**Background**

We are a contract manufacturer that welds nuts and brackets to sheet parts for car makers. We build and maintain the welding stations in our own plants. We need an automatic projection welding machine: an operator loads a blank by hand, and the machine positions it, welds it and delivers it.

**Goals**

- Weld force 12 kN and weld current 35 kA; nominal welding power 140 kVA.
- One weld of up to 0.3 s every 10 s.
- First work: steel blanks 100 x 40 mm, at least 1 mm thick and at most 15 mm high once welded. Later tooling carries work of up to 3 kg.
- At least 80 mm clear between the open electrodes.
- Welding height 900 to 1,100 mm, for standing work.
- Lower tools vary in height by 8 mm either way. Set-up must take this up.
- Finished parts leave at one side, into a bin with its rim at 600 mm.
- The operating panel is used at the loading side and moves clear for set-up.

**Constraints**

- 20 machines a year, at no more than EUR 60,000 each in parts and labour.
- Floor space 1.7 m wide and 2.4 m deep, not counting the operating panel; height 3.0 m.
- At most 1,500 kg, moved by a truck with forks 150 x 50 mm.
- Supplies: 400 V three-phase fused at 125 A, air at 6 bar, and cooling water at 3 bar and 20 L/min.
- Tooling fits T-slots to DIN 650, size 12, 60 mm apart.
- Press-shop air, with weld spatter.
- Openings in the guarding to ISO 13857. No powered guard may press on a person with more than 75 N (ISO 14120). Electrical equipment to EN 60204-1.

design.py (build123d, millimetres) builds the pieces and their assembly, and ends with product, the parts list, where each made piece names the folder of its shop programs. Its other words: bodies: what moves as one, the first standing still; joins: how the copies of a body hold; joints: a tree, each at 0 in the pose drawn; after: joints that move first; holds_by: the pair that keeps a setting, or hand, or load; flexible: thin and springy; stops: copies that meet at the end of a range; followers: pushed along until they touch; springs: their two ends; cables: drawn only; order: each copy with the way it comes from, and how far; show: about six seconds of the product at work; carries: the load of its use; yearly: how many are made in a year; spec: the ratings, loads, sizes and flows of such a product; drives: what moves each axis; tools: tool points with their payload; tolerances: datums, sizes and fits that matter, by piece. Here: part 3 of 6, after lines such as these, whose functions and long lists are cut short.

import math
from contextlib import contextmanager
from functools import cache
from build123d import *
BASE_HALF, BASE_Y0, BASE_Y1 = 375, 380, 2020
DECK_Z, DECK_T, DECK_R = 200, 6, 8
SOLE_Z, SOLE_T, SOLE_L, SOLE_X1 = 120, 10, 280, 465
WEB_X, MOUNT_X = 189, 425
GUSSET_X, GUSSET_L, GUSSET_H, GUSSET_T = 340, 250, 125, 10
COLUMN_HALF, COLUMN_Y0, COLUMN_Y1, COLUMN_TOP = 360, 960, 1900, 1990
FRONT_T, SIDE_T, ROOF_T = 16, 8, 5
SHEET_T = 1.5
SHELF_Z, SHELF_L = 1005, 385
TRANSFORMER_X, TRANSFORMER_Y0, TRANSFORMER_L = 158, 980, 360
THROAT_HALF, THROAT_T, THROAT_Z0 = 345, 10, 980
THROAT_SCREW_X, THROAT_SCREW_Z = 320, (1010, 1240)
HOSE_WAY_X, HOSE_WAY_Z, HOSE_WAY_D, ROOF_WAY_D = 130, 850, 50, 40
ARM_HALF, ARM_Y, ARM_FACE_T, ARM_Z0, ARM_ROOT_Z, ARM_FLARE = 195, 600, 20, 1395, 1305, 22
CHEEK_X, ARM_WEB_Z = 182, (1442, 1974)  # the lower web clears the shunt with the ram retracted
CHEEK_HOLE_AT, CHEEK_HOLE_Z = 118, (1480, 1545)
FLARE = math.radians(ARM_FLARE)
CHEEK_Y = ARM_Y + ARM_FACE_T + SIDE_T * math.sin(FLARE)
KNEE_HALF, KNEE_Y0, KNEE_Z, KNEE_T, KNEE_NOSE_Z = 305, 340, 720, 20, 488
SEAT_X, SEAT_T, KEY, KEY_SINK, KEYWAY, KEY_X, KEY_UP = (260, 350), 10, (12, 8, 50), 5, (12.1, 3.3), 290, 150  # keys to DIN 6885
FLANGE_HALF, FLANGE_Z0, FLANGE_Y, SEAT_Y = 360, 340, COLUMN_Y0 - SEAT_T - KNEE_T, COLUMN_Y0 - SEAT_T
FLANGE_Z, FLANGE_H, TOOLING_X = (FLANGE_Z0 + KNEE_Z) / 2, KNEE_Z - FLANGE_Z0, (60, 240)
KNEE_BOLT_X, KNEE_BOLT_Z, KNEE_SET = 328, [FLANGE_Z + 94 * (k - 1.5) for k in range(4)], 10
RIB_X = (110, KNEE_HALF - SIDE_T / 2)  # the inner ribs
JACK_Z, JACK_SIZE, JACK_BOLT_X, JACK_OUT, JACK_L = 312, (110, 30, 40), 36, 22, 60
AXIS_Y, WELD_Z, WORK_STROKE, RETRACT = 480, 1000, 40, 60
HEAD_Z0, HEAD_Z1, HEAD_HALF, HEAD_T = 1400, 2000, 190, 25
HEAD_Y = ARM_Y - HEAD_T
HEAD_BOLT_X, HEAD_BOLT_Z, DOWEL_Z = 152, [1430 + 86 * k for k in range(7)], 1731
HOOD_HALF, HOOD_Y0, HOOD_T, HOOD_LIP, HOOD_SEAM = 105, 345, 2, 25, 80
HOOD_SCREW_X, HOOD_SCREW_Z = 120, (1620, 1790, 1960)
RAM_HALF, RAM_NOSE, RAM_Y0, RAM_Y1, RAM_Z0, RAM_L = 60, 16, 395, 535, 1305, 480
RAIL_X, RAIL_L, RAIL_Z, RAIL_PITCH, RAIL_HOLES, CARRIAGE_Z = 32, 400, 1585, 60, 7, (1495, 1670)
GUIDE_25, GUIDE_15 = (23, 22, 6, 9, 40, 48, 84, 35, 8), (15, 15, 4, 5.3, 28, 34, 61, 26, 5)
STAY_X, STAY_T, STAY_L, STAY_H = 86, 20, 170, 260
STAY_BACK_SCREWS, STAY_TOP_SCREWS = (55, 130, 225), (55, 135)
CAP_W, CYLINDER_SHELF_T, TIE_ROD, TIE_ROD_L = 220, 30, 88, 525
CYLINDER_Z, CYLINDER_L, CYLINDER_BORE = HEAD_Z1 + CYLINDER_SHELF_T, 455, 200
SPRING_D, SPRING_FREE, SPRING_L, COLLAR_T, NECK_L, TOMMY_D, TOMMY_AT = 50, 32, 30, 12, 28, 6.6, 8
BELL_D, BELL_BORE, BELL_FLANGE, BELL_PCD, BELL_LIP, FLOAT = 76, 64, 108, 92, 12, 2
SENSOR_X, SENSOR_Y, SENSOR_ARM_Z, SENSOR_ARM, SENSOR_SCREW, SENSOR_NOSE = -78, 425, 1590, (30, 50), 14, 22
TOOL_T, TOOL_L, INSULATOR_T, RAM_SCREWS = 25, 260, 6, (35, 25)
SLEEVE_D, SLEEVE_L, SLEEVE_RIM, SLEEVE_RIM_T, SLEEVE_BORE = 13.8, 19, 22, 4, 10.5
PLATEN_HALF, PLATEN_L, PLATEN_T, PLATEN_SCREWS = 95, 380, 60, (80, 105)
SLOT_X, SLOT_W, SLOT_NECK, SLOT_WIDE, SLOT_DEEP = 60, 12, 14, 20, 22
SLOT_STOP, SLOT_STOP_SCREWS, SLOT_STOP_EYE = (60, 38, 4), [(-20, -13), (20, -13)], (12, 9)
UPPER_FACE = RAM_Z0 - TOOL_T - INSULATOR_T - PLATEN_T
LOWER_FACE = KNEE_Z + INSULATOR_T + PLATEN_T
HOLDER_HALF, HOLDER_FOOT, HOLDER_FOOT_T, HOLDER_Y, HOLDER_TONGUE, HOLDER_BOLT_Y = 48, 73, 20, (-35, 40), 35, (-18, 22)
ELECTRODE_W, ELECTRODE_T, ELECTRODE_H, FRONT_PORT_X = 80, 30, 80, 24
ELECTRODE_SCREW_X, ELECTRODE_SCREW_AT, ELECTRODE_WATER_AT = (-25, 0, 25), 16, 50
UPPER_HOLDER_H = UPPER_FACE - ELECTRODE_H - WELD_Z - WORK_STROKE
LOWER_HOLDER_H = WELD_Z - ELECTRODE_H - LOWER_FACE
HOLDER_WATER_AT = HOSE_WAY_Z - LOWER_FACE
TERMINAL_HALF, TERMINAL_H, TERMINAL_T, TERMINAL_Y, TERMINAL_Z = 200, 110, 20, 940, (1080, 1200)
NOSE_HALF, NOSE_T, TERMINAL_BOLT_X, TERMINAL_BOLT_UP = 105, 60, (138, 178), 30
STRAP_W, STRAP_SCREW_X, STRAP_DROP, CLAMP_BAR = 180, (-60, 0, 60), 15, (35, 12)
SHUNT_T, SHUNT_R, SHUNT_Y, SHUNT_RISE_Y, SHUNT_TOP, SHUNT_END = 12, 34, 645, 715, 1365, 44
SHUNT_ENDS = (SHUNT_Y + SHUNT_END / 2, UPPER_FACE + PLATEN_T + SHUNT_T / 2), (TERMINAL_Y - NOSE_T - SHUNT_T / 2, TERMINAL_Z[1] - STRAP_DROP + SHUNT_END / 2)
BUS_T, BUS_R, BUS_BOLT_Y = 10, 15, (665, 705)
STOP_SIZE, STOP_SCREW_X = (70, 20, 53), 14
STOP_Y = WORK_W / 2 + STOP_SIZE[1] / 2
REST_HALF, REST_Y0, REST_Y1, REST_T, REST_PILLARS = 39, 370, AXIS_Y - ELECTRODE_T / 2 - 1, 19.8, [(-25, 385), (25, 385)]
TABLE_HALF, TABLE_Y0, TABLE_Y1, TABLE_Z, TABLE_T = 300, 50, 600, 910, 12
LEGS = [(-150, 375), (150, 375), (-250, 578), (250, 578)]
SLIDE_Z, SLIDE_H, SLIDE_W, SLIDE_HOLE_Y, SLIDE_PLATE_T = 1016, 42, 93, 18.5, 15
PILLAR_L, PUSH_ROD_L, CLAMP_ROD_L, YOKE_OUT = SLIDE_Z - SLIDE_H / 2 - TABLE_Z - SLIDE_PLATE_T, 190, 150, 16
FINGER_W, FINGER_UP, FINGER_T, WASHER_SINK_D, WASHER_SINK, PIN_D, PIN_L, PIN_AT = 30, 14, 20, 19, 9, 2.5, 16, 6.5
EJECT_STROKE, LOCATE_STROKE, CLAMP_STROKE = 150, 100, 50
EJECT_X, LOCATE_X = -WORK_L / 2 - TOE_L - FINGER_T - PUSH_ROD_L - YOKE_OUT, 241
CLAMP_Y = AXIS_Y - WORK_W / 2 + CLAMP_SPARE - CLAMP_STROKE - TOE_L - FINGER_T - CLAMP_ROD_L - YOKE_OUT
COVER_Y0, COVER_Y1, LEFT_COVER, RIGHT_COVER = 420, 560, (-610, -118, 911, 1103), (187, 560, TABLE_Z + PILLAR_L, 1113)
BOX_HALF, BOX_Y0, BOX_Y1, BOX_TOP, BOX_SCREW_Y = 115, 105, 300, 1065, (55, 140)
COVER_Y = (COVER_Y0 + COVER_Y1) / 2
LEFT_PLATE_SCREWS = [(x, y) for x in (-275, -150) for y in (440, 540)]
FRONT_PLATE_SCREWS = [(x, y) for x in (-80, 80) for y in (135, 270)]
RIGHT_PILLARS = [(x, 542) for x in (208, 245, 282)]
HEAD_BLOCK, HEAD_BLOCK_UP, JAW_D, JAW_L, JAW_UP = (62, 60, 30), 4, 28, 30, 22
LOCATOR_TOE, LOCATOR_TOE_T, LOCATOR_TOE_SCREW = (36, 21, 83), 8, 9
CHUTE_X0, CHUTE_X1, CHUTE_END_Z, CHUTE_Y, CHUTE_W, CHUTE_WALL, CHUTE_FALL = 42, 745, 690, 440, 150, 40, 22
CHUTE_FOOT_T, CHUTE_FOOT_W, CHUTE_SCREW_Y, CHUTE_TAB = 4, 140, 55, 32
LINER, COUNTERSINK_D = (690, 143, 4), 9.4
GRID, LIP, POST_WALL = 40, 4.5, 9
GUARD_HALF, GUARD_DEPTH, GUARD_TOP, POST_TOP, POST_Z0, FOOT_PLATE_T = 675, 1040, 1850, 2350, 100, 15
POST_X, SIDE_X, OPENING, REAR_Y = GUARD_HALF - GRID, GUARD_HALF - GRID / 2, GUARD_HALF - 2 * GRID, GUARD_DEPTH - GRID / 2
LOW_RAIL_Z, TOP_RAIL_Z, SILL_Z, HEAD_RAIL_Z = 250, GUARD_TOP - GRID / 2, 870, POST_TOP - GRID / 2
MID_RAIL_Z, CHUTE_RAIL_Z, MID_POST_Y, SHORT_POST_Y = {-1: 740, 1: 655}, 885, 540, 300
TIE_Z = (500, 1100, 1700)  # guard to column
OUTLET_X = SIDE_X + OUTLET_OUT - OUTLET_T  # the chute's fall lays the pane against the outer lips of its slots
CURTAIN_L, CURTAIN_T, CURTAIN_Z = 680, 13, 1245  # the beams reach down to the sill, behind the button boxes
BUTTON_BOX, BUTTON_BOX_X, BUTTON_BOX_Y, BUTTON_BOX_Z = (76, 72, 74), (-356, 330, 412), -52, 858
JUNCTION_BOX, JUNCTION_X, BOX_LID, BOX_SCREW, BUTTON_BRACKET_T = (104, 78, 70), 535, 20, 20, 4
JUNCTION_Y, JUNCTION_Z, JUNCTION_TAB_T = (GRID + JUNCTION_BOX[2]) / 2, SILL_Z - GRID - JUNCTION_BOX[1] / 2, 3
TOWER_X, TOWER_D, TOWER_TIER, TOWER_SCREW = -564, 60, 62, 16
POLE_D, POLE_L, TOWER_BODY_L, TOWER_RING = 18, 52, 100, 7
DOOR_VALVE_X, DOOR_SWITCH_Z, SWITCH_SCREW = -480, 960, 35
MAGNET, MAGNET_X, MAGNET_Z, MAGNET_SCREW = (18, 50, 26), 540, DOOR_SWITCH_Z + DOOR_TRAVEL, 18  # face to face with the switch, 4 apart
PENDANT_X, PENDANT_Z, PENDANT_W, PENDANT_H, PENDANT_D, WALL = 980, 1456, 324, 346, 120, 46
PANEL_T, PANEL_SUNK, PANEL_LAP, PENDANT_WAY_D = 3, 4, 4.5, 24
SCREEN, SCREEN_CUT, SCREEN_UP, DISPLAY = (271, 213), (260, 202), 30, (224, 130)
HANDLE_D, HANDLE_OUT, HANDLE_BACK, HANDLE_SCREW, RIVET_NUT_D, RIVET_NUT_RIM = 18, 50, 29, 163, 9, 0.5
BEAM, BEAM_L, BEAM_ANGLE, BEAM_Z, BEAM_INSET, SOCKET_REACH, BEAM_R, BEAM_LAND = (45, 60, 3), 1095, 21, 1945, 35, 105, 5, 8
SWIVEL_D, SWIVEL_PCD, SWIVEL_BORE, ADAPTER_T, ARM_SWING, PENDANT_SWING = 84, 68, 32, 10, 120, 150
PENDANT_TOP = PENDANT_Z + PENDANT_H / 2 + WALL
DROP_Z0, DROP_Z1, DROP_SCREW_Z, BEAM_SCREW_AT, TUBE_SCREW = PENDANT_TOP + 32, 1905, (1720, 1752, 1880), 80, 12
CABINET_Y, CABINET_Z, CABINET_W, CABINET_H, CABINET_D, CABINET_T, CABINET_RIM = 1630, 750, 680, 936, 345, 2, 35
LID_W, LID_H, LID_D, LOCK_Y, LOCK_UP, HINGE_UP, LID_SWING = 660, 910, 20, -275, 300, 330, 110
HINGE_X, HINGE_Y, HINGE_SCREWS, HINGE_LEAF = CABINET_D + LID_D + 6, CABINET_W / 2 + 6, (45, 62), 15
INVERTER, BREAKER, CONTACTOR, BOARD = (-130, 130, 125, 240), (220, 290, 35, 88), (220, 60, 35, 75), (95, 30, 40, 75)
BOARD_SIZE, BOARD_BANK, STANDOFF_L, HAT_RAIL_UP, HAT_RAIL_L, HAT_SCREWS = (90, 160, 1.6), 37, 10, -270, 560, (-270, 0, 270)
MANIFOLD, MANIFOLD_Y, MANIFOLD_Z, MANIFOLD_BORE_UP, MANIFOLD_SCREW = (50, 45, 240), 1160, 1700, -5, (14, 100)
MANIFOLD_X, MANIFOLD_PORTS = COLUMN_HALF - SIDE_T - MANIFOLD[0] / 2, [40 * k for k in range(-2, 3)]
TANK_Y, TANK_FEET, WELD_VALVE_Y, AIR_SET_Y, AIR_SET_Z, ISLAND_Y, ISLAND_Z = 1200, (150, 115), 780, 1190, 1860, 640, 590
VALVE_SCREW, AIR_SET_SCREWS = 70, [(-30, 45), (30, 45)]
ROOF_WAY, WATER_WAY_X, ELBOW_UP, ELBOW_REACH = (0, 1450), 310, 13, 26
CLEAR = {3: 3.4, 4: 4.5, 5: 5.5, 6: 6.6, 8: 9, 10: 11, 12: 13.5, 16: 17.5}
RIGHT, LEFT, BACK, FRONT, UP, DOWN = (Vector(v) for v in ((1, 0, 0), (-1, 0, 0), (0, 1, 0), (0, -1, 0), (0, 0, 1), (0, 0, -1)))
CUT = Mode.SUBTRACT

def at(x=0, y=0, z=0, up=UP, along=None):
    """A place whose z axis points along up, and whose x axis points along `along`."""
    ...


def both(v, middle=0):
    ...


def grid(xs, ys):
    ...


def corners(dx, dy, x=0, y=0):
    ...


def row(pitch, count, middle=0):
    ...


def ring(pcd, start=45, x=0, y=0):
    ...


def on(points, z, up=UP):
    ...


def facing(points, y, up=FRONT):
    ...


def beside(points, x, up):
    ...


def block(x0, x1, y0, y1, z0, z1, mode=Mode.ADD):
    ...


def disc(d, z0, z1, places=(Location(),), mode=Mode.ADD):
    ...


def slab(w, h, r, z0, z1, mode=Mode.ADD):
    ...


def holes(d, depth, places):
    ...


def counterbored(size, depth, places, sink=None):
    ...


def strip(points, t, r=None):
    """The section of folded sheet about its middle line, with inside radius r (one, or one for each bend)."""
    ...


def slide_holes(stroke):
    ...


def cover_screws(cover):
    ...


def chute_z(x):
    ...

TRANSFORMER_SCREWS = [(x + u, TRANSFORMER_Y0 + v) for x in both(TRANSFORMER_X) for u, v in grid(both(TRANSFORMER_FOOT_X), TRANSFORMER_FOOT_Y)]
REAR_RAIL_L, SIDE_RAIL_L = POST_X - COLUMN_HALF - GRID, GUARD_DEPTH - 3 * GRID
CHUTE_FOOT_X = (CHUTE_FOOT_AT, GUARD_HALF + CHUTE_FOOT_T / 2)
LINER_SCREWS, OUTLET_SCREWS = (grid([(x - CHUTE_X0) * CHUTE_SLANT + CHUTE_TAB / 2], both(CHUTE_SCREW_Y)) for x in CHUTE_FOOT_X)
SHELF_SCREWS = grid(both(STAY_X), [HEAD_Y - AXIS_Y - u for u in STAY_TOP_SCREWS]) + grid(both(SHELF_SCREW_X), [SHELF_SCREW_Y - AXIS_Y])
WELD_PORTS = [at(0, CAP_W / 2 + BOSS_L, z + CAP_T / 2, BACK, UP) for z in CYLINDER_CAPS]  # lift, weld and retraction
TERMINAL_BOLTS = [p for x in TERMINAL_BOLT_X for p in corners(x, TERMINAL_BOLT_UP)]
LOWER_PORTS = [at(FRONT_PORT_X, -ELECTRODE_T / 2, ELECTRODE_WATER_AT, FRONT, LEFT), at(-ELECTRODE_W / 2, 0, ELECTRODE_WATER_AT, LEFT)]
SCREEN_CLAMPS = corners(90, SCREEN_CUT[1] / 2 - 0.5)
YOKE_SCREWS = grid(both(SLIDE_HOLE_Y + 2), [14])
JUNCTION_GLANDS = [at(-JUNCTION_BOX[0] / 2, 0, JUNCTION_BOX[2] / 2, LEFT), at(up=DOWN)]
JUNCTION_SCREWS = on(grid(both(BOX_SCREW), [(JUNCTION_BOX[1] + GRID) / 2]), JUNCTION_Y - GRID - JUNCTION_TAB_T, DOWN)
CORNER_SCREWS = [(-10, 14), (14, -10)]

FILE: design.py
def make_shunt_end():
    with BuildPart() as piece:
        block(*both(STRAP_W / 2), *both(SHUNT_END / 2), 0, SHUNT_T)
        holes(CLEAR[10], SHUNT_T, on(grid(STRAP_SCREW_X, [0]), SHUNT_T))
    return piece.part


def make_shunt():
    with BuildPart() as piece:
        (y0, z0), (y1, z1) = SHUNT_ENDS
        line = [Vector(y - y0, z - z0) for y, z in ((y0, z0), (SHUNT_RISE_Y, z0), (SHUNT_RISE_Y, SHUNT_TOP), (y1, SHUNT_TOP), (y1, z1))]
        loose = [line[0] + Vector(3, 0), *line[1:-1], line[-1] + Vector(0, 3)]
        outward = [Vector(m) for m in ((0, 1), (-1, 1), (-1, 1), (1, 1), (1, 0))]
        with BuildSketch(Plane.YZ):
            add(strip(line, SHUNT_T, SHUNT_R))
            for gap in row(1, SHUNT_T - 1):
                add(strip([p + m * gap for p, m in zip(loose, outward)], 0.2, [SHUNT_R + SHUNT_T / 2 - 0.1 + s * gap for s in (-1, 1, 1)]), mode=CUT)
        extrude(amount=STRAP_W / 2, both=True)
    return piece.part


def switchgear(sizes, depth):
    with BuildPart() as piece:
        du, dv = sizes[2:]
        block(*both(du + 15), *both(dv + 8), 0, 4)
        block(*both(du + 15), *both(dv - 10), 4, 0.7 * depth)
        block(*both(du + 15), *both(dv - 35), 4, depth)
        block(*both(du / 3), *both(dv / 5), depth, depth + 10)
        holes(CLEAR[6], 4, on(corners(du, dv), 4))
    return piece.part


def make_weld_inverter():
    return switchgear(INVERTER, 250)


def make_breaker():
    return switchgear(BREAKER, 100)


def make_contactor():
    return switchgear(CONTACTOR, 125)


def make_isolator_handle():
    with BuildPart() as piece:
        slab(64, 64, 6, 0, 8)
        slab(14, 58, 5, 8, 32)
        disc(22, -12, 0)
        block(-4, 4, -4, 4, BREAKER[0] + BREAKER[2] + 15 - CABINET_W / 2, 0)
    return piece.part


def make_hat_rail():
    with BuildPart() as piece:
        block(*both(HAT_RAIL_L / 2), -13.5, 13.5, 0, 7.5)  # EN 60715, 35 x 7.5
        block(*both(HAT_RAIL_L / 2), -17.5, 17.5, 6.5, 7.5)
        block(*both(HAT_RAIL_L / 2), -12.5, 12.5, 1, 7.5, CUT)
        holes(6.2, 1, on(grid(HAT_SCREWS, [0]), 1))
    return piece.part


def rail_module(w, h, depth):
    with BuildPart() as piece:
        block(*both(w / 2), *both(h / 2), 7.5, 0.75 * depth)
        block(*both(w / 2), *both(h / 2 - 15), 7.5, depth)
        for side in (-1, 1):
            block(*both(w / 2), side * 17.5, side * 19, 4.5, 7.5)
            block(*both(w / 2), side * 17, side * 19, 4.5, 6.5)
    return piece.part


def make_power_supply():
    return rail_module(64, 125, 120)


def make_control_breaker():
    return rail_module(36, 88, 70)


def make_plc():
    return rail_module(150, 100, 85)


def make_safety_relay():
    return rail_module(45, 100, 120)


def make_terminal_strip():
    return rail_module(160, 100, 70)


def make_cabinet_gasket():
    with BuildPart() as piece:
        slab(LID_W - 12, LID_H - 12, 6, -LID_D, -CABINET_T)
        slab(LID_W - 40, LID_H - 40, 3, -LID_D, -CABINET_T, CUT)
    return piece.part


def stop_groove(radius, width, start, sweep, z0, z1):
    with BuildPart() as piece:
        # The room that a stop pin runs in
        with BuildSketch(Plane.XY.offset(z0)):
            with BuildLine():
                arc = CenterArc((0, 0), radius, start, sweep)
            SlotArc(arc, width)
        extrude(amount=z1 - z0)
    return piece.part


def make_hinge_base():
    with BuildPart() as piece:
        disc(18, -30, 0)
        block(-70, 0, -6, -2, -30, 0)
        disc(6, 0, 30)
        disc(10, 30, 33)
        disc(2.5, 0, 4, [at(6)])
        holes(CLEAR[5], 4, facing(grid([-u for u in HINGE_SCREWS], [-HINGE_LEAF]), -2, BACK))
    return piece.part


def make_hinge_leaf():
    with BuildPart() as piece:
        disc(18, 0, 29.9)
        block(-6, -2, -70, 0, 0.5, 29.9)
        disc(6.1, 0, 30, mode=CUT)
        add(stop_groove(6, 2.52, -LID_SWING, LID_SWING, 0, 5), mode=CUT)
        holes(CLEAR[5], 4, beside(grid([-u for u in HINGE_SCREWS], [HINGE_LEAF]), -2, RIGHT))
    return piece.part


def make_lock_housing():
    with BuildPart() as piece:
        disc(28, 0, 4)
        disc(22, -LID_D - CABINET_T + 0.1, 0)
        disc(12.1, -LID_D - CABINET_T, 4, mode=CUT)
    return piece.part


def make_lock_knob():
    with BuildPart() as piece:
        disc(12, -LID_D - CABINET_T, 4)
        block(-4, 4, -4, 4, -LID_D - CABINET_T - 4, 0)
        disc(22, 4, 9)
        slab(10, 44, 4, 9, 22)
    return piece.part


def make_lock_tongue():
    with BuildPart() as piece:
        block(-45, 10, -10, 10, -4, 0)
        block(-4, 4, -4, 4, -4, 0, CUT)
    return piece.part


def make_light_curtain():
    with BuildPart() as piece:
        block(-15, 15, *both(CURTAIN_L / 2), 0, CURTAIN_T)
        block(-12, 12, *both(CURTAIN_L / 2 + 22), 0, 3)
        holes(CLEAR[6], 3, on(grid([0], both(CURTAIN_L / 2 + 12)), 3))
    return piece.part


def plastic_box(size):
    with BuildPart() as piece:
        w, d, h = size
        slab(w, d, 6, 0, h - BOX_LID)
        slab(w - 6, d - 6, 3, 3, h, CUT)
    return piece.part


def make_button_box():
    with BuildPart() as piece:
        add(plastic_box(BUTTON_BOX))
        holes(CLEAR[4], 3, on(grid(both(BOX_SCREW), [0]), 3))
        holes(12, 3, [at(z=3)])
        knockout = [at(0, -BUTTON_BOX[1] / 2, 27, FRONT)]
        holes(24, 1, knockout)
        disc(20, -1, 0, knockout)
    return piece.part


def make_junction_box():
    with BuildPart() as piece:
        add(plastic_box(JUNCTION_BOX))
        top, sill = JUNCTION_BOX[1] / 2, JUNCTION_Y - GRID
        block(*both(BOX_SCREW + 12), top, top + 32, sill - JUNCTION_TAB_T, sill)
        holes(CLEAR[6], JUNCTION_TAB_T, JUNCTION_SCREWS)
        holes(20, 3, JUNCTION_GLANDS)
    return piece.part


def sunk_screws(d, places):
    """The cross heads of a bought unit's own screws, each in its recess."""
    holes(d + 1.5, 2, places)
    disc(d, -2, -0.5, places)
    with Locations(*places):
        for turn in (0, 90):
            Box(0.6 * d, 0.8, 3, rotation=(0, 0, turn), mode=CUT)


def box_lid(size, hole=0):
    with BuildPart() as piece:
        slab(*size[:2], 6, -BOX_LID, 0)
        fillet(piece.edges().group_by(Axis.Z)[-1], 2.5)
        slab(size[0] - 6, size[1] - 6, 3, -BOX_LID, -PANEL_T, CUT)
        sunk_screws(6, on(corners(size[0] / 2 - 8, size[1] / 2 - 8), 0))
        if hole:
            holes(hole, PANEL_T, [at()])
    return piece.part


def make_button_box_lid():
    return box_lid(BUTTON_BOX, 22.5)


def make_junction_box_lid():
    return box_lid(JUNCTION_BOX)


def make_button_body():
    with BuildPart() as piece:
        disc(30, 0, 9)
        chamfer(piece.edges().group_by(Axis.Z)[-1], 1.5)
        disc(22, -18, 0)
        block(-7, 7, -8, 8, -48, -18)
    return piece.part


def make_button_cap(d, height):
    with BuildPart() as piece:
        disc(18, 0, height)
        disc(d, max(height - 11, 0), height)
        fillet(piece.edges().group_by(Axis.Z)[-1], min(height / 3, 6))
    return piece.part


def make_selector_knob():
    with BuildPart() as piece:
        disc(25, 0, 4)
        slab(7, 24, 2, 4, 17)
    return piece.part


def make_stop_shroud():
    with BuildPart() as piece:
        # Two ears fend off knocks; between them the heel of a hand strikes the head, and fingers twist it free
        disc(62, 0, 50)
        with BuildSketch(Plane.YZ) as ear:
            Polygon((-32, 0), (32, 0), (32, 20), (12, 50), (-12, 50), (-32, 20), align=None)
            fillet(ear.vertices().group_by(Axis.Y)[-1], 16)
        extrude(amount=32, both=True, mode=Mode.INTERSECT)
        disc(57, 2, 50, mode=CUT)
        disc(22.5, 0, 2, mode=CUT)
        disc(16, -40, 40, [at(z=33, up=RIGHT)], CUT)
        disc(9, -40, 40, [Rot(0, 0, 45) * at(z=12, up=FRONT)], CUT)
    return piece.part


def make_door_switch():
    with BuildPart() as piece:
        block(-6, 20, -44, 44, 0, 6)
        block(-6, 20, -26, 26, 6, 42)
        holes(CLEAR[6], 6, on(grid([0], both(SWITCH_SCREW)), 6))
    return piece.part


def make_door_magnet():
    with BuildPart() as piece:
        w, h, t = MAGNET
        slab(w, h, 2, 0, t)
        holes(CLEAR[4], t, on(grid([0], both(MAGNET_SCREW)), t))
    return piece.part


def make_tower_foot():
    with BuildPart() as piece:
        slab(46, 38, 8, 0, 3)
        disc(POLE_D, 3, POLE_L + 12)
        disc(12, 3, POLE_L + 12, mode=CUT)
        block(-4, 4, 0, 9, 10, 30, CUT)
        holes(CLEAR[6], 3, on(grid(both(TOWER_SCREW), [0]), 3))
    return piece.part


def make_tower_body():
    with BuildPart() as piece:
        disc(TOWER_D, 0, TOWER_BODY_L)
        fillet(piece.edges().group_by(Axis.Z)[0], 6)
        holes(POLE_D, 14, [at(up=DOWN)])
        for x, z in grid(both(10), row(6, 4, TOWER_BODY_L - 18)):  # buzzer slots
            block(*both(6, x), -TOWER_D, 6 - TOWER_D / 2, z, z + 2.5, CUT)
    return piece.part


def make_touch_panel():
    with BuildPart() as piece:
        slab(*SCREEN, 8, 0, 6)
        block(*both(SCREEN_CUT[0] / 2 - 0.5), *both(SCREEN_CUT[1] / 2 - 0.5), -32, 0)
        block(*both(DISPLAY[0] / 2 + 1.2), *both(DISPLAY[1] / 2 + 1.2), 4, 6, CUT)
        for x, y in SCREEN_CLAMPS:
            block(*both(4, x), *both(3, y), -24, -18, CUT)
    return piece.part


def make_touch_panel_clamp():
    with BuildPart() as piece:
        block(-7, 7, 0, 11, -28, -14)
        block(-4, 4, -3, 0, -24, -18)  # hook
        disc(4, -36, -PANEL_T, [at(0, 6.5)])  # jack screw
    return piece.part


def make_touch_glass():
    with BuildPart() as piece:
        block(*both(DISPLAY[0] / 2), *both(DISPLAY[1] / 2), 4, 5.5)
    return piece.part


# ---------------------------------------------------------------- Bought fittings of the pendant system

def make_pendant_corner():
    with BuildPart() as piece:
        with BuildSketch():
            Polygon((0, 0), (WALL, 0), (WALL, WALL - 22), (WALL - 22, WALL), (0, WALL), align=None)
        extrude(amount=-PENDANT_D)
        chamfer([e for e in piece.edges().filter_by(Plane.XY) if min(e.center().X, e.center().Y) > 1], 8)
        block(-20, 0, 3.2, 30, 3 - PENDANT_D, -20)
        block(3.2, 30, -20, 0, 3 - PENDANT_D, -20)
        holes(4, 12, on(CORNER_SCREWS, 3 - PENDANT_D, DOWN))
    return piece.part

def make_handle_bracket():
    with BuildPart() as piece:
        block(0, HANDLE_OUT, -14, 14, -28, 18)
        disc(28, -28, 18, [at(HANDLE_OUT)])
        holes(HANDLE_D + 0.2, 18, [at(HANDLE_OUT, 0, -28, DOWN)])
        counterbored(6, HANDLE_OUT + 14, [at(HANDLE_OUT + 14, up=RIGHT)], HANDLE_OUT - 6)
        holes(RIVET_NUT_D + 2, RIVET_NUT_RIM, [at(up=LEFT)])
    return piece.part


def make_swivel_flange():
    with BuildPart() as piece:
        disc(SWIVEL_D, 0, 12)
        disc(48, 12, 20)
        disc(56, 20, 26)
        disc(6, 12, 17, [at(35)])  # stop pin
        disc(SWIVEL_BORE, 0, 26, mode=CUT)
        holes(6, 11, on(ring(SWIVEL_PCD), 0, DOWN))
    return piece.part


def swivel_seat(start, sweep):
    """The bearing that runs on a swivel flange, with the groove for its stop pin."""
    disc(SWIVEL_D + 2, 12, 30)
    disc(48.1, 12, 20, mode=CUT)
    disc(56.1, 20, 26.1, mode=CUT)
    add(stop_groove(35, 6.02, start, sweep, 12, 18), mode=CUT)


def make_arm_swivel():
    with BuildPart() as piece:
        w, h, z = *BEAM[:2], BEAM_Z - GUARD_TOP - ADAPTER_T
        block(-36, 36, *both(w / 2 + 6), 30, z + h / 2 + 6)
        block(-36, SOCKET_REACH, *both(w / 2 + 6), *both(h / 2 + 6, z))
        chamfer(piece.edges().filter_by(Axis.Y).group_by(Axis.Z)[-1].sort_by(Axis.X)[0], 20)
        swivel_seat(-ARM_SWING, ARM_SWING)
        block(BEAM_INSET, SOCKET_REACH, *both(w / 2 + 0.1), z - h / 2 - 0.2, z + h / 2, CUT)
        block(-17, BEAM_INSET, -17, 17, z - 26, z + 20, CUT)
        disc(SWIVEL_BORE, 26, z, mode=CUT)
        holes(CLEAR[5], 6, on(grid([BEAM_SCREW_AT], both(TUBE_SCREW)), z + h / 2 + 6))
    return piece.part


def make_arm_elbow():
    with BuildPart() as piece:
        w, h, out = *BEAM[:2], BEAM[1] / 2 + 6
        with BuildSketch(Plane.XZ):
            Polygon((-SOCKET_REACH, out), (-SOCKET_REACH, -out), (-out, -out), (-out, -98), (out, -98), (out, 0), (0, out), align=None)
        extrude(amount=w / 2 + 6, both=True)
        fillet(piece.edges(), 3)
        with Locations(Plane((out / 2, 0, out / 2), BACK, (1, 0, 1))):  # the seam of the cap over the cable way
            for side in (-1, 1):
                block(side * (w / 2 + 5), side * w, -h, h, -9, -8, CUT)
        block(out - 1, out, -w, w, -12.5, -11.5, CUT)
        block(-12.5, -11.5, -w, w, out - 1, out, CUT)
        block(out - 1, out, -10, 10, -27, -12, CUT)
        sunk_screws(4, beside(grid(both(w / 2 - 2), [-6.5]), out, RIGHT))
        block(-SOCKET_REACH, -BEAM_INSET, *both(w / 2 + 0.1), -h / 2 - 0.2, h / 2, CUT)
        block(-h / 2 - 0.2, h / 2, *both(w / 2 + 0.1), -98, DROP_Z1 - BEAM_Z, CUT)
        block(-BEAM_INSET, 12, -17, 17, -26, 14, CUT)
        block(-26, 12, -17, 17, DROP_Z1 - BEAM_Z, 0, CUT)
        holes(CLEAR[5], 6, on(grid([-BEAM_SCREW_AT], both(TUBE_SCREW)), out) + beside(grid(both(TUBE_SCREW), [DROP_SCREW_Z[2] - BEAM_Z]), out, RIGHT))
    return piece.part


def make_pendant_coupling():
    with BuildPart() as piece:
        w, h = BEAM[:2]
        slab(h + 12, w + 12, 8, 30, 90)
        swivel_seat(90 - BEAM_ANGLE - PENDANT_SWING, 2 * PENDANT_SWING)
        block(-h / 2 - 0.2, h / 2, *both(w / 2 + 0.1), DROP_Z0 - PENDANT_TOP, 90, CUT)
        disc(SWIVEL_BORE, 26, 90, mode=CUT)
        holes(CLEAR[5], 6, beside(grid(both(TUBE_SCREW), [z - PENDANT_TOP for z in DROP_SCREW_Z[:2]]), h / 2 + 6, RIGHT))
    return piece.part


# ---------------------------------------------------------------- Where each copy goes, in the order of assembly

PLACES, FASTENERS, JOINS, STEPS = {}, {}, [], [[]]
DRIVEN, CARRIER = ("ram", "door", "clamp", "locator", "ejector"), ["frame"]
BODIES = {name: [] for name in ("frame", "knee", "jack", *DRIVEN, "arm", "pendant", "cabinet door", "lower lock", "upper lock")}


def note(piece, places, body):
    first = len(PLACES.setdefault(piece, []))
    PLACES[piece] += places
    names = [f"{piece}-{first + k + 1}" for k in range(len(places))]
    BODIES[body or CARRIER[-1]] += names
    return names


def step(names, way, travel, **more):
    STEPS[-1].append({"put": names, **({} if "path" in more else {"from": list(way), "travel": travel}), **more})


def put(piece, places, way=None, travel=60, body=None, join=None, singly=False, **more):
    """Copies of a piece come from `way`, or each along its own z axis. join: (how, to which copy)."""
    places = places if isinstance(places, list) else [places]
    names, lots = note(piece, places, body), {}
    for name, place in zip(names, places):
        towards = tuple(round(v, 6) for v in (way if way is not None else Plane(place).z_dir))
        lots.setdefault((towards, singly and name), []).append(name)
        if join:
            JOINS.extend([name, other, join[0]] for other in join[1:])
    for (towards, _), lot in lots.items():
        step(lot, towards, travel, **more)
    return names


def put_unit(parts, way, travel=60):
    """The parts of one bought unit go in together: (piece, place, body)."""
    step([note(piece, [place], body)[0] for piece, place, body in parts], way, travel)


@contextmanager
def bench(name, way=None, travel=None, **more):
    """What is built aside and goes in as one."""
    STEPS.append([])
    yield
    steps = STEPS.pop()
    STEPS[-1].append({"group": name, "steps": steps})
    step(["@" + name], way, travel, **more)


@contextmanager
def riding(body):
    """What is put in here rides on this body, unless it names another."""
    CARRIER.append(body)
    yield
    CARRIER.pop()


def screws(kind, size, length, places, body=None, washer=False, lock=None, **more):
    """Screws on driven bodies have a locking patch to DIN 267-28, unless they are undone to change tools."""
    if washer:
        put(f"Washer M{size}", places, travel=10, body=body, **more)
        places = [p * Pos(0, 0, {6: 1.6, 8: 1.6, 10: 2, 16: 3}[size]) for p in places]
    name = f"{kind} screw M{size}x{length}" + " with thread lock" * (body in DRIVEN if lock is None else lock)
    FASTENERS[name] = {"bought": f"{'ISO4762' if kind == 'Cap' else 'ISO7380'} M{size}x{length}", "finish": "zinc steel"}
    put(name, places, travel=length + 2, body=body, **more)


def hammer_nuts(places, slot, depth, size=6):
    """Under each screw's place, a nut drops into the slot that lies `depth` below, and turns a quarter."""
    for place in places:
        up = Plane(place).z_dir
        seat = place.position - up * (depth + LIP)
        put(f"Hammer nut M{size}", at(*seat, up, slot), travel=12, turn={"at": list(seat), "axis": list(up), "angle": 90})
    return places


def within(frame, places):
    return [frame * p for p in places]


def weld_frame():
    put("Deck", at(0, (BASE_Y0 + BASE_Y1) / 2, DECK_Z))
    to_deck, to_front = ("weld", "Deck-1"), ("weld", "Column front-1")  # MAG fillet welds
    put("Base web", [at(x, BASE_Y0, SOLE_Z + SOLE_T, RIGHT) for x in (-WEB_X - DECK_T, WEB_X)], DOWN, 80, join=to_deck)
    put("Base end", [at(0, y, SOLE_Z, FRONT) for y in (BASE_Y0 + DECK_T, BASE_Y1)], DOWN, 90, join=to_deck)
    mounts = grid(both(MOUNT_X), (BASE_Y0 + SOLE_L / 2, BASE_Y1 - SOLE_L / 2))
    for x, y in mounts:
        put("Sole", at(x, y, SOLE_Z, UP, RIGHT * x), DOWN, join=(*to_deck, f"Base web-{1 + (x > 0)}"))
    put("Column front", at(0, COLUMN_Y0 + FRONT_T, DECK_Z, FRONT), UP, join=to_deck)
    sides = [put(name, at(x, COLUMN_Y0 + FRONT_T, DECK_Z, RIGHT), RIGHT * x / abs(x), join=(*to_deck, "Column front-1"))[0]
             for name, x in (("Column left side", -COLUMN_HALF), ("Column right side", COLUMN_HALF - SIDE_T))]
    put("Transformer shelf", at(0, COLUMN_Y0 + FRONT_T, SHELF_Z - SIDE_T), BACK, 950, join=(*to_front, *sides))
    put("Column back", at(0, COLUMN_Y1 + ROOF_T, DECK_Z, FRONT), BACK, join=(*to_deck, *sides))
    put("Column roof", at(0, COLUMN_Y0, COLUMN_TOP), join=(*to_front, *sides, "Column back-1"))
    put("Gusset", [at(x - GUSSET_T / 2, COLUMN_Y0, DECK_Z, RIGHT) for x in both(GUSSET_X)], FRONT, join=(*to_deck, "Column front-1"))
    webs = put("Arm web", [at(0, ARM_Y + ARM_FACE_T, z) for z in ARM_WEB_Z], FRONT, join=to_front)
    cheeks = []
    for side in (-1, 1):
        along, out = Vector(side * math.sin(FLARE), math.cos(FLARE)), Vector(side * math.cos(FLARE), -math.sin(FLARE))
        inner = Vector(side * CHEEK_X, CHEEK_Y)
        put("Arm cheek", at(*(inner + out * SIDE_T * (side < 0) + UP * ARM_Z0), out * side, along), RIGHT * side, join=(*to_front, *webs))
        cheeks += [at(*(inner + out * SIDE_T + along * CHEEK_HOLE_AT + UP * z), out, along) for z in CHEEK_HOLE_Z]
    put("Arm face", at(0, ARM_Y + ARM_FACE_T, ARM_Z0, FRONT), join=("weld", "Arm cheek-1", "Arm cheek-2", *webs))
    put("Knee seat", [at(0, COLUMN_Y0, FLANGE_Z, FRONT, way) for way in (LEFT, RIGHT)], join=to_front)
    for k, (x, y) in enumerate(mounts):
        with bench(f"mount {k + 1}", DOWN, 90):
            put("Machine mount", at(x, y))
            put("Nut M16", at(x, y, SOLE_Z, DOWN), UP, 100)
    put("Nut M16", on(mounts, SOLE_Z + SOLE_T), travel=80)
    put("Column grommet", at(*ROOF_WAY, COLUMN_TOP + ROOF_T), travel=10, join=("snap", "Column roof-1"))
    put("Column grommet", facing(grid(both(WATER_WAY_X), [MANIFOLD_Z + MANIFOLD_BORE_UP]), COLUMN_Y1 + ROOF_T, BACK), travel=10, join=("snap", "Column back-1"))
    put("Throat grommet", facing(grid(both(HOSE_WAY_X), [HOSE_WAY_Z]), COLUMN_Y0), travel=25, join=("snap", "Column front-1"))
    for k, place in enumerate(cheeks):
        put("Hose grommet", place, travel=20, join=("snap", f"Arm cheek-{k // 2 + 1}"))


def fit_column():
    put("Throat plate", at(0, COLUMN_Y0, THROAT_Z0, FRONT), path=[[0, 0, -110], [0, -700, 0]])
    screws("Button", 6, 20, facing(grid(both(THROAT_SCREW_X), THROAT_SCREW_Z), COLUMN_Y0 - THROAT_T), washer=True)
    for x in both(TRANSFORMER_X):
        put("Transformer", at(x, TRANSFORMER_Y0, SHELF_Z), path=[[0, 100, 0], [0, 0, 350], [-x, 0, 0], [0, 950, 0]])
    for side in (-1, 1):
        screws("Cap", 8, 20, on([p for p in TRANSFORMER_SCREWS if p[0] * side > 0], SHELF_Z + 10), washer=True, path=[[0, 0, 400], [-40 * side, 0, 0], [0, 950, 0]])
    screws("Cap", 8, 12, [at(0, TRANSFORMER_Y0 + TRANSFORMER_L, SHELF_Z)], washer=True)
    for z in TERMINAL_Z:
        bar = at(0, TERMINAL_Y, z, FRONT)
        with bench(f"terminal {z}", FRONT, 80):
            put("Terminal bar", bar)
            if z == TERMINAL_Z[0]:
                screws("Cap", 8, 16, [bar * at(0, TERMINAL_BOLT_UP, 0, DOWN)], washer=True)
        screws("Cap", 10, 40, within(bar, on(TERMINAL_BOLTS, TERMINAL_T)), washer=True)
    for side, valve in ((-1, "Flow switch"), (1, "Water valve")):
        x, z = side * MANIFOLD_X, MANIFOLD_Z + MANIFOLD_BORE_UP
        with bench(valve + " manifold", LEFT * side, 200):
            put("Water manifold", at(x, MANIFOLD_Y, MANIFOLD_Z, FRONT * side, RIGHT * side))
            put("Port plug", at(x, MANIFOLD_Y - MANIFOLD[2] / 2, z, FRONT), travel=12)
            put(valve, at(x, MANIFOLD_Y + MANIFOLD[2] / 2, z, BACK, UP), travel=12)
            put("Hose elbow", [at(x - side * MANIFOLD[0] / 2, MANIFOLD_Y + y, z, LEFT * side, DOWN) for y in MANIFOLD_PORTS], travel=12)
        screws("Cap", 6, 18, beside(grid(both(MANIFOLD_SCREW[1], MANIFOLD_Y), [MANIFOLD_Z + MANIFOLD_SCREW[0]]), side * COLUMN_HALF, RIGHT * side))


def fit_platen(face, seat_t, body):
    """A platen on its insulating plate, screwed through a steel seat with sleeves."""
    put("Insulating plate", face * Pos(0, 0, -PLATEN_T - INSULATOR_T), body=body)
    put("Platen", face, body=body)
    seats = within(face, on(corners(*PLATEN_SCREWS), -PLATEN_T - INSULATOR_T - seat_t, DOWN))
    put("Insulating sleeve", seats, travel=25, body=body)
    screws("Cap", 10, 55, [p * Pos(0, 0, SLEEVE_RIM_T) for p in seats], body, washer=True)


def fit_tool(which, face, height, body, outlet=BACK):
    bolts = grid(both(SLOT_X), HOLDER_BOLT_Y)
    put("T-nut", within(face, on(bolts, -SLOT_NECK)), FRONT, 180, body)
    put(which + " holder", face, body=body)
    screws("Cap", 10, 40, within(face, on(bolts, HOLDER_FOOT_T)), body, washer=True, lock=False)
    put(which + " electrode", face * Pos(0, 0, height), FRONT, body=body)
    screws("Cap", 8, 50, within(face, facing(grid(ELECTRODE_SCREW_X, [height + ELECTRODE_SCREW_AT]), -ELECTRODE_T / 2)), body, washer=True, lock=False)
    put("Hose elbow", [face * at(s * HOLDER_HALF, 0, HOLDER_WATER_AT, RIGHT * s, way) for s, way in ((-1, outlet), (1, BACK))], travel=12, body=body)


def fit_knee():
    jack = at(0, COLUMN_Y0, JACK_Z, FRONT)
    put("Jack block", jack)
    screws("Cap", 12, 55, within(jack, on(grid(both(JACK_BOLT_X), [0]), JACK_SIZE[2])))
    put("Jack screw", at(0, COLUMN_Y0 - JACK_OUT, FLANGE_Z0 - JACK_L, DOWN), travel=JACK_L - 10, body="jack")
    put("Knee key", [seat * at(KEY_X, KEY_UP, SEAT_T - KEY_SINK, UP, BACK) for seat in PLACES["Knee seat"]], travel=15)
    face = at(0, AXIS_Y, LOWER_FACE)
    with bench("knee", FRONT, 650), riding("knee"):
        halves = put("Knee flange", at(0, FLANGE_Y, FLANGE_Z, BACK, LEFT))
        halves += put("Knee flange", at(0, FLANGE_Y, FLANGE_Z, BACK, RIGHT), RIGHT, join=("weld", *halves))
        put("Knee top", at(0, AXIS_Y, KNEE_Z - KNEE_T), FRONT, join=("weld", *halves))
        ribs = [put("Knee left rib" if x == -RIB_X[1] else "Knee rib", at(x - SIDE_T / 2, FLANGE_Y, FLANGE_Z0, RIGHT), DOWN, 380, join=("weld", halves[x > 0], "Knee top-1"))[0]
                for x in both(RIB_X[0]) + both(RIB_X[1])]
        put("Knee front", at(0, KNEE_Y0 + DECK_T, KNEE_NOSE_Z, FRONT), join=("weld", "Knee top-1", *ribs[2:]))
        fit_platen(face, KNEE_T, "knee")
    screws("Cap", 16, 50, facing(grid(both(KNEE_BOLT_X), KNEE_BOLT_Z), FLANGE_Y), washer=True)
    bolts, y = grid(both(SLOT_X), BUS_BOLT_Y), TERMINAL_Y - NOSE_T
    with riding("knee"):
        put("T-nut", on(bolts, LOWER_FACE - SLOT_NECK), BACK, 90)
        put("Bus bar", at(0, y, LOWER_FACE), RIGHT, 220)
        screws("Cap", 10, 30, on(bolts, LOWER_FACE + BUS_T), washer=True)
        clamp_strap(at(0, y - BUS_T, TERMINAL_Z[0] - STRAP_DROP, FRONT), "frame")
        fit_tool("Lower", face, LOWER_HOLDER_H, "knee", UP)
        put("Hose elbow", within(face * Pos(0, 0, LOWER_HOLDER_H), LOWER_PORTS), travel=12)
        stop = face * Pos(0, STOP_Y, LOWER_HOLDER_H + HOLDER_TONGUE)
        put("Back stop", stop)
        screws("Cap", 5, 50, within(stop, on(grid(both(STOP_SCREW_X), [0]), STOP_SIZE[2] - 11)))


def clamp_strap(place, body):
    put("Clamp bar", place, RIGHT, 200, body)
    screws("Cap", 10, 40, within(place, on(grid(STRAP_SCREW_X, [0]), CLAMP_BAR[1])), body)


def fit_head():
    top, pitch = RAM_Z0 + RAM_L, GUIDE_25[7] / 2
    with bench("head", FRONT, 700):
        put("Ram", at(0, AXIS_Y, RAM_Z0), body="ram")
        put("Ram rail", [at(x, RAM_Y1, RAIL_Z, BACK, UP) for x in both(RAIL_X)], body="ram")
        screws("Cap", 6, 25, facing(grid(both(RAIL_X), row(RAIL_PITCH, RAIL_HOLES, RAIL_Z)), RAM_Y1 + GUIDE_25[1] - GUIDE_25[3], BACK), "ram")
        put("Ram carriage", [at(x, RAM_Y1, z, BACK, UP) for x, z in grid(both(RAIL_X), CARRIAGE_Z)], UP, RAIL_L)
        with bench("head bracket", BACK, 200):
            put("Head plate", at(0, ARM_Y, HEAD_Z0, FRONT))
            put("Shelf stay", [at(x - STAY_T / 2, HEAD_Y, HEAD_Z1, RIGHT) for x in both(STAY_X)], FRONT)
            screws("Cap", 10, 40, facing(grid(both(STAY_X), [HEAD_Z1 - v for v in STAY_BACK_SCREWS]), ARM_Y - 11, BACK), lock=True)
        screws("Cap", 6, 25, facing([p for x, z in grid(both(RAIL_X), CARRIAGE_Z) for p in corners(pitch, pitch, x, z)], ARM_Y - 7, BACK), lock=True)
        put("Tool plate", at(0, AXIS_Y, RAM_Z0 - TOOL_T), DOWN, body="ram")
        screws("Cap", 10, 40, on(corners(*RAM_SCREWS, 0, AXIS_Y), RAM_Z0 - TOOL_T + 11, DOWN), "ram")
        face = at(0, AXIS_Y, UPPER_FACE, DOWN, LEFT)
        fit_platen(face, TOOL_T, "ram")
        fit_tool("Upper", face, UPPER_HOLDER_H, "ram")
        stop = face * at(0, -TOOL_L / 2, 0, FRONT)
        put("Slot stop", stop, body="ram")
        screws("Button", 5, 12, within(stop, on(SLOT_STOP_SCREWS, SLOT_STOP[2])), "ram")
        put("Hose elbow", [face * at(s * ELECTRODE_W / 2, 0, UPPER_HOLDER_H + ELECTRODE_WATER_AT, RIGHT * s) for s in (-1, 1)], travel=12, body="ram")
        with bench("sensor", UP, 20):
            put_unit([("Sensor body", at(SENSOR_X, SENSOR_Y, SENSOR_ARM_Z), "frame"), ("Sensor sheath", at(SENSOR_X, SENSOR_Y, RAM_Z0), "ram")], UP)
            put("Sensor nut", at(SENSOR_X, SENSOR_Y, RAM_Z0), DOWN, 30, "ram")
            put("Sensor arm", at(SENSOR_X, SENSOR_Y, SENSOR_ARM_Z), travel=130)
            put("Set screw", at(SENSOR_X, SENSOR_Y - SENSOR_NOSE, SENSOR_ARM_Z, FRONT), travel=15)
        screws("Cap", 6, 35, facing(grid([SENSOR_X], both(SENSOR_SCREW, SENSOR_ARM_Z)), ARM_Y - 7, BACK), lock=True)
        put("Cylinder shelf", at(0, AXIS_Y, HEAD_Z1))
        screws("Cap", 10, 40, within(at(0, AXIS_Y), on(SHELF_SCREWS, CYLINDER_Z - 11)), lock=True)
        with bench("follow-up pack", FRONT, 150):
            put("Follow-up spring", at(0, AXIS_Y, top), body="ram")
            put("Plunger", at(0, AXIS_Y, top + SPRING_L + COLLAR_T + NECK_L, DOWN), UP, body="ram")
            put("Spring bell", at(0, AXIS_Y, top), travel=110, body="ram")
        screws("Cap", 8, 25, on(ring(BELL_PCD, y=AXIS_Y), top + BELL_LIP), "ram", path=[[0, 0, 130], [0, -250, 0]])
        # The plunger is screwed into the rod by its tommy hole, with thread lock, as the cylinder is lowered
        put_unit([("Weld cylinder", at(0, AXIS_Y, CYLINDER_Z), "frame"), ("Weld piston", at(0, AXIS_Y, CYLINDER_Z), "ram")], UP, 200)
        rods = corners(TIE_ROD, TIE_ROD, 0, AXIS_Y)
        put("Tie rod", on(rods, HEAD_Z1 + TIE_ROD_L), travel=TIE_ROD_L)
        put("Nut M16", on(rods, CYLINDER_Z + CYLINDER_L))
        for name, port in zip(("Weld check valve", "Weld flow control"), WELD_PORTS):
            put(name, at(0, AXIS_Y, CYLINDER_Z) * port, travel=15)
        put_unit([("Shunt", at(0, *SHUNT_ENDS[0]), "frame"), ("Shunt end", at(0, SHUNT_Y, UPPER_FACE + PLATEN_T), "ram"),
                  ("Shunt end", at(0, TERMINAL_Y - NOSE_T, TERMINAL_Z[1] - STRAP_DROP, FRONT), "frame")], BACK, 120)
        clamp_strap(at(0, SHUNT_Y, UPPER_FACE + PLATEN_T + SHUNT_T), "ram")
    put("Dowel", facing(grid(both(HEAD_BOLT_X), [DOWEL_Z]), ARM_Y + 18), travel=50, join=("press", "Arm face-1"))  # m6 in H7, driven in with retaining compound
    screws("Cap", 16, 45, facing(grid(both(HEAD_BOLT_X), HEAD_BOLT_Z), HEAD_Y), washer=True)
    clamp_strap(at(0, TERMINAL_Y - NOSE_T - SHUNT_T, TERMINAL_Z[1] - STRAP_DROP, FRONT), "frame")
    with bench("hood", FRONT, 250):
        put("Head cover", at(0, HEAD_Y, HEAD_Z0))
        put("Head cover side", at(0, HEAD_Y, HEAD_Z0), BACK, join=("weld", "Head cover-1"))
    screws("Button", 6, 12, facing(grid(both(HOOD_SCREW_X), HOOD_SCREW_Z), HEAD_Y - HOOD_T), lock=True)


def slide_in(piece, place, length, way, travel, rows=1):
    """A profile with a screw in each core slides along the slots of its neighbours."""
    with bench(f"{piece} {len(PLACES.get(piece, [])) + 1}", way, travel):
        put(piece, place)
        cores = grid([0], row(GRID, rows))
        screws("Button", 8, 20, within(place, on(cores, length + LIP) + on(cores, -LIP, DOWN)), lock=True)


def build_guard_side(side, name):
    x, mid = side * SIDE_X, MID_RAIL_Z[side]
    with bench(name + " side", UP, POST_TOP):
        put(name + " front post", at(side * POST_X, GRID, POST_Z0))
        slide_in("Low side rail", at(x, 2 * GRID, LOW_RAIL_Z, BACK), SIDE_RAIL_L, DOWN, 200)
        with bench(name + " ladder", UP, 1800):
            slide_in("Side rail" if side < 0 else "Right mid rail", at(x, 2 * GRID, mid, BACK), SIDE_RAIL_L, UP, 60)
            with bench(name + " infill", BACK, 1000):
                slide_in(name + " mid post", at(x, MID_POST_Y, mid + GRID / 2), TOP_RAIL_Z - mid - GRID, UP, 60)
                if side > 0:
                    slide_in("Chute rail", at(x, 2 * GRID, CHUTE_RAIL_Z, BACK), MID_POST_Y - 2.5 * GRID, DOWN, 260)
                    put("Outlet pane", at(OUTLET_X, CHUTE_Y, mid, RIGHT), FRONT, 30, "knee")
                    slide_in("Short post", at(x, SHORT_POST_Y, mid + GRID / 2), CHUTE_RAIL_Z - mid - GRID, FRONT, 260)
            slide_in("Side rail", at(x, 2 * GRID, TOP_RAIL_Z, BACK), SIDE_RAIL_L, BACK, 500)
        put(name + " rear post", at(x, REAR_Y, LOW_RAIL_Z - GRID / 2), travel=1650)
        for z in (LOW_RAIL_Z, TOP_RAIL_Z):
            slide_in("Rear rail", at(side * (COLUMN_HALF + GRID), REAR_Y, z, RIGHT * side), REAR_RAIL_L, DOWN if z < SILL_Z else UP, 50)
        put("Inner post", at(side * (COLUMN_HALF + GRID / 2), REAR_Y, LOW_RAIL_Z - GRID / 2), travel=1650)


def fit_guard():
    with bench("guard", FRONT, 800):
        build_guard_side(-1, "Left")
        slide_in("Front rail", at(-OPENING, GRID / 2, LOW_RAIL_Z, RIGHT), 2 * OPENING, DOWN, 200)
        slide_in("Sill", at(-OPENING, GRID / 2, SILL_Z, RIGHT), 2 * OPENING, UP, 1550, rows=2)
        slide_in("Front rail", at(-OPENING, GRID / 2, HEAD_RAIL_Z, RIGHT), 2 * OPENING, UP, 50)
        build_guard_side(1, "Right")
        for side in (-1, 1):
            plate = at(side * POST_X, GRID, POST_Z0, DOWN)
            put("Foot plate", plate)
            screws("Cap", 8, 20, within(plate, on(corners(GRID / 2, GRID / 2), FOOT_PLATE_T - 9)))
            with bench(f"foot {side}", DOWN, 50):
                put("Guard foot", at(side * POST_X, GRID))
                put("Thin nut M16", plate * Pos(0, 0, FOOT_PLATE_T), UP)
    for side in (-1, 1):
        screws("Cap", 8, 50, beside(grid([REAR_Y], TIE_Z), side * (COLUMN_HALF + GRID), RIGHT * side), washer=True, lock=True)


def fit_slide(name, place, stroke, rod=None, length=0, out=0):
    """A slide with a rod stands on pillars and carries a pad; the other carries the locator's head."""
    feet = within(place, on(slide_holes(stroke), -SLIDE_H / 2))
    if rod:
        put("Pillar", [p * Pos(0, 0, -PILLAR_L) for p in feet], travel=15)
    body, plate = name.lower(), place * at(YOKE_OUT + out, up=RIGHT)
    with bench(body + " slide", UP, 20, **({} if rod else {"path": [[40, 0, 20], [0, -140, 0], [90, 0, 0], [0, -600, 0]]})):
        put_unit([(name + " cylinder", place, "knee"), (name + " piston", place * Pos(out), body)], UP)
        if rod:
            put(rod, plate, travel=15, body=body)  # with thread lock
            put("Push pad", plate * Pos(0, 0, length), body=body)
            put("Pad pin", plate * Pos(0, PIN_AT, length + PIN_L / 2), travel=40, body=body, join=("press", rod + "-1"))
            screws("Cap", 6, 25, [plate * Pos(0, 0, length + FINGER_T - WASHER_SINK)], body, washer=True)
        else:
            t = HEAD_BLOCK[2]
            put("Locator head", plate, body=body)
            screws("Cap", 6, 25, within(plate, on(YOKE_SCREWS, t - 13)), body)
            put("Locator nose", plate * Pos(0, JAW_UP, t), travel=15, body=body)
            put("Locator toe", plate, DOWN, body=body)
            screws("Cap", 5, 20, within(plate, facing(grid(both(LOCATOR_TOE_SCREW), [t / 2]), HEAD_BLOCK_UP - LOCATOR_TOE[1] + 8)), body)
    screws("Cap", 6, 55, [p * Pos(0, 0, SLIDE_H) for p in feet], lock=True)


@riding("knee")
def fit_fixture():
    valves = at(-KNEE_HALF, ISLAND_Y, ISLAND_Z, LEFT, FRONT)
    put("Fixture valves", valves)
    screws("Cap", 6, 16, within(valves, on(grid(both(VALVE_SCREW), [0]), 8)))
    put("Table leg", on(LEGS, KNEE_Z), travel=25)
    put("Table", at(0, AXIS_Y, TABLE_Z - TABLE_T), path=[[0, 0, 120], [0, -700, 0]])
    screws("Cap", 8, 25, on(LEGS, TABLE_Z))
    foot, stay = at(CHUTE_FOOT_X[0], CHUTE_Y, TABLE_Z), at(CHUTE_FOOT_X[1], CHUTE_Y, MID_RAIL_Z[1])
    put("Chute foot", foot, travel=20)
    screws("Button", 6, 16, within(foot, on(grid([-GRID / 2], both(CHUTE_SCREW_Y)), CHUTE_FOOT_T)), lock=True, path=[[0, 0, 70], [0, -700, 0]])
    with riding("frame"):
        bolts = hammer_nuts(within(stay, beside(grid(both(CHUTE_SCREW_Y), [0]), CHUTE_FOOT_T / 2, RIGHT)), BACK, CHUTE_FOOT_T)
        put("Chute stay", stay, RIGHT, body="knee")
        screws("Button", 6, 16, bolts, washer=True)
    chute = at(CHUTE_X0, CHUTE_Y, chute_z(CHUTE_X0)) * Rot(0, CHUTE_FALL, 0)
    put("Chute", chute, Plane(chute).x_dir, 770)
    put("Chute liner", chute * Pos(0, 0, SHEET_T), Plane(chute).x_dir, 770)
    put("Liner screw", within(chute, on(LINER_SCREWS, SHEET_T + LINER[2] - 0.2)), travel=12)
    screws("Button", 4, 6, within(chute, on(OUTLET_SCREWS, SHEET_T)), lock=True)
    deck = TABLE_Z + SLIDE_PLATE_T
    put("Ejector plate", at(LEFT_COVER[0], COVER_Y, TABLE_Z), path=[[0, 0, 30], [30, 0, 0], [0, -700, 0]])
    put("Clamp plate", at(0, BOX_Y0, TABLE_Z))
    screws("Cap", 8, 25, on(LEFT_PLATE_SCREWS + FRONT_PLATE_SCREWS, deck))
    put("Pillar", on(RIGHT_PILLARS, TABLE_Z), path=[[0, 0, 100], [0, -700, 0]])
    put("Pillar", on(REST_PILLARS, TABLE_Z), path=[[0, 0, 40], [0, -700, 0]])
    put("Work rest", at(0, AXIS_Y, TABLE_Z + PILLAR_L), FRONT)
    screws("Cap", 6, 25, on(REST_PILLARS, TABLE_Z + PILLAR_L + REST_T - WASHER_SINK), washer=True, lock=True, path=[[0, 0, 40], [0, -700, 0]])
    put("Locator plate", at(RIGHT_COVER[0], COVER_Y, TABLE_Z + PILLAR_L))
    screws("Cap", 6, 25, on(RIGHT_PILLARS, deck + PILLAR_L), lock=True, path=[[0, 0, 40], [0, -700, 0]])
    fit_slide("Ejector", at(EJECT_X, AXIS_Y, SLIDE_Z), EJECT_STROKE, "Push rod", PUSH_ROD_L)
    fit_slide("Clamp", at(0, CLAMP_Y, SLIDE_Z, UP, BACK), CLAMP_STROKE, "Clamp rod", CLAMP_ROD_L)
    fit_slide("Locator", at(LOCATE_X, AXIS_Y, SLIDE_Z, UP, LEFT), LOCATE_STROKE, out=LOCATE_STROKE)
    for name, cover, ends, z in (("Ejector cover", LEFT_COVER, ("end", "mouth"), deck), ("Locator cover", RIGHT_COVER, ("mouth", "end"), deck + PILLAR_L)):
        with bench(name, path=[[0, 0, 150], [0, -300, 0], [30 * (cover[0] < 0), 0, 40], [0, -400, 0]]):
            put(name, at(cover[0], COVER_Y, cover[3]))
            if cover is LEFT_COVER:
                put(name + " back", at(cover[0], COVER_Y, cover[3]), BACK, join=("weld", name + "-1"))
            for end, x, way in zip(ends, (cover[0], cover[1] - SHEET_T), (LEFT, RIGHT)):
                put(f"{name} {end}", at(x, COVER_Y, cover[3], RIGHT), way, join=("weld", name + "-1"))  # TIG, ground flush
        spots = grid([cover[0] + u for u in cover_screws(cover)], [z - SLIDE_PLATE_T / 2])
        screws("Button", 4, 8, facing(spots, COVER_Y0) + facing(spots, COVER_Y1, BACK), lock=True)
    with bench("Clamp cover", UP, 150):
        put("Clamp cover", at(0, BOX_Y0, BOX_TOP))
        put("Clamp cover end", at(0, BOX_Y0 + SHEET_T, BOX_TOP, FRONT), join=("weld", "Clamp cover-1"))
    for way in (LEFT, RIGHT):
        screws("Button", 4, 8, beside(grid([BOX_Y0 + y for y in BOX_SCREW_Y], [deck - SLIDE_PLATE_T / 2]), way.X * BOX_HALF, way), lock=True)
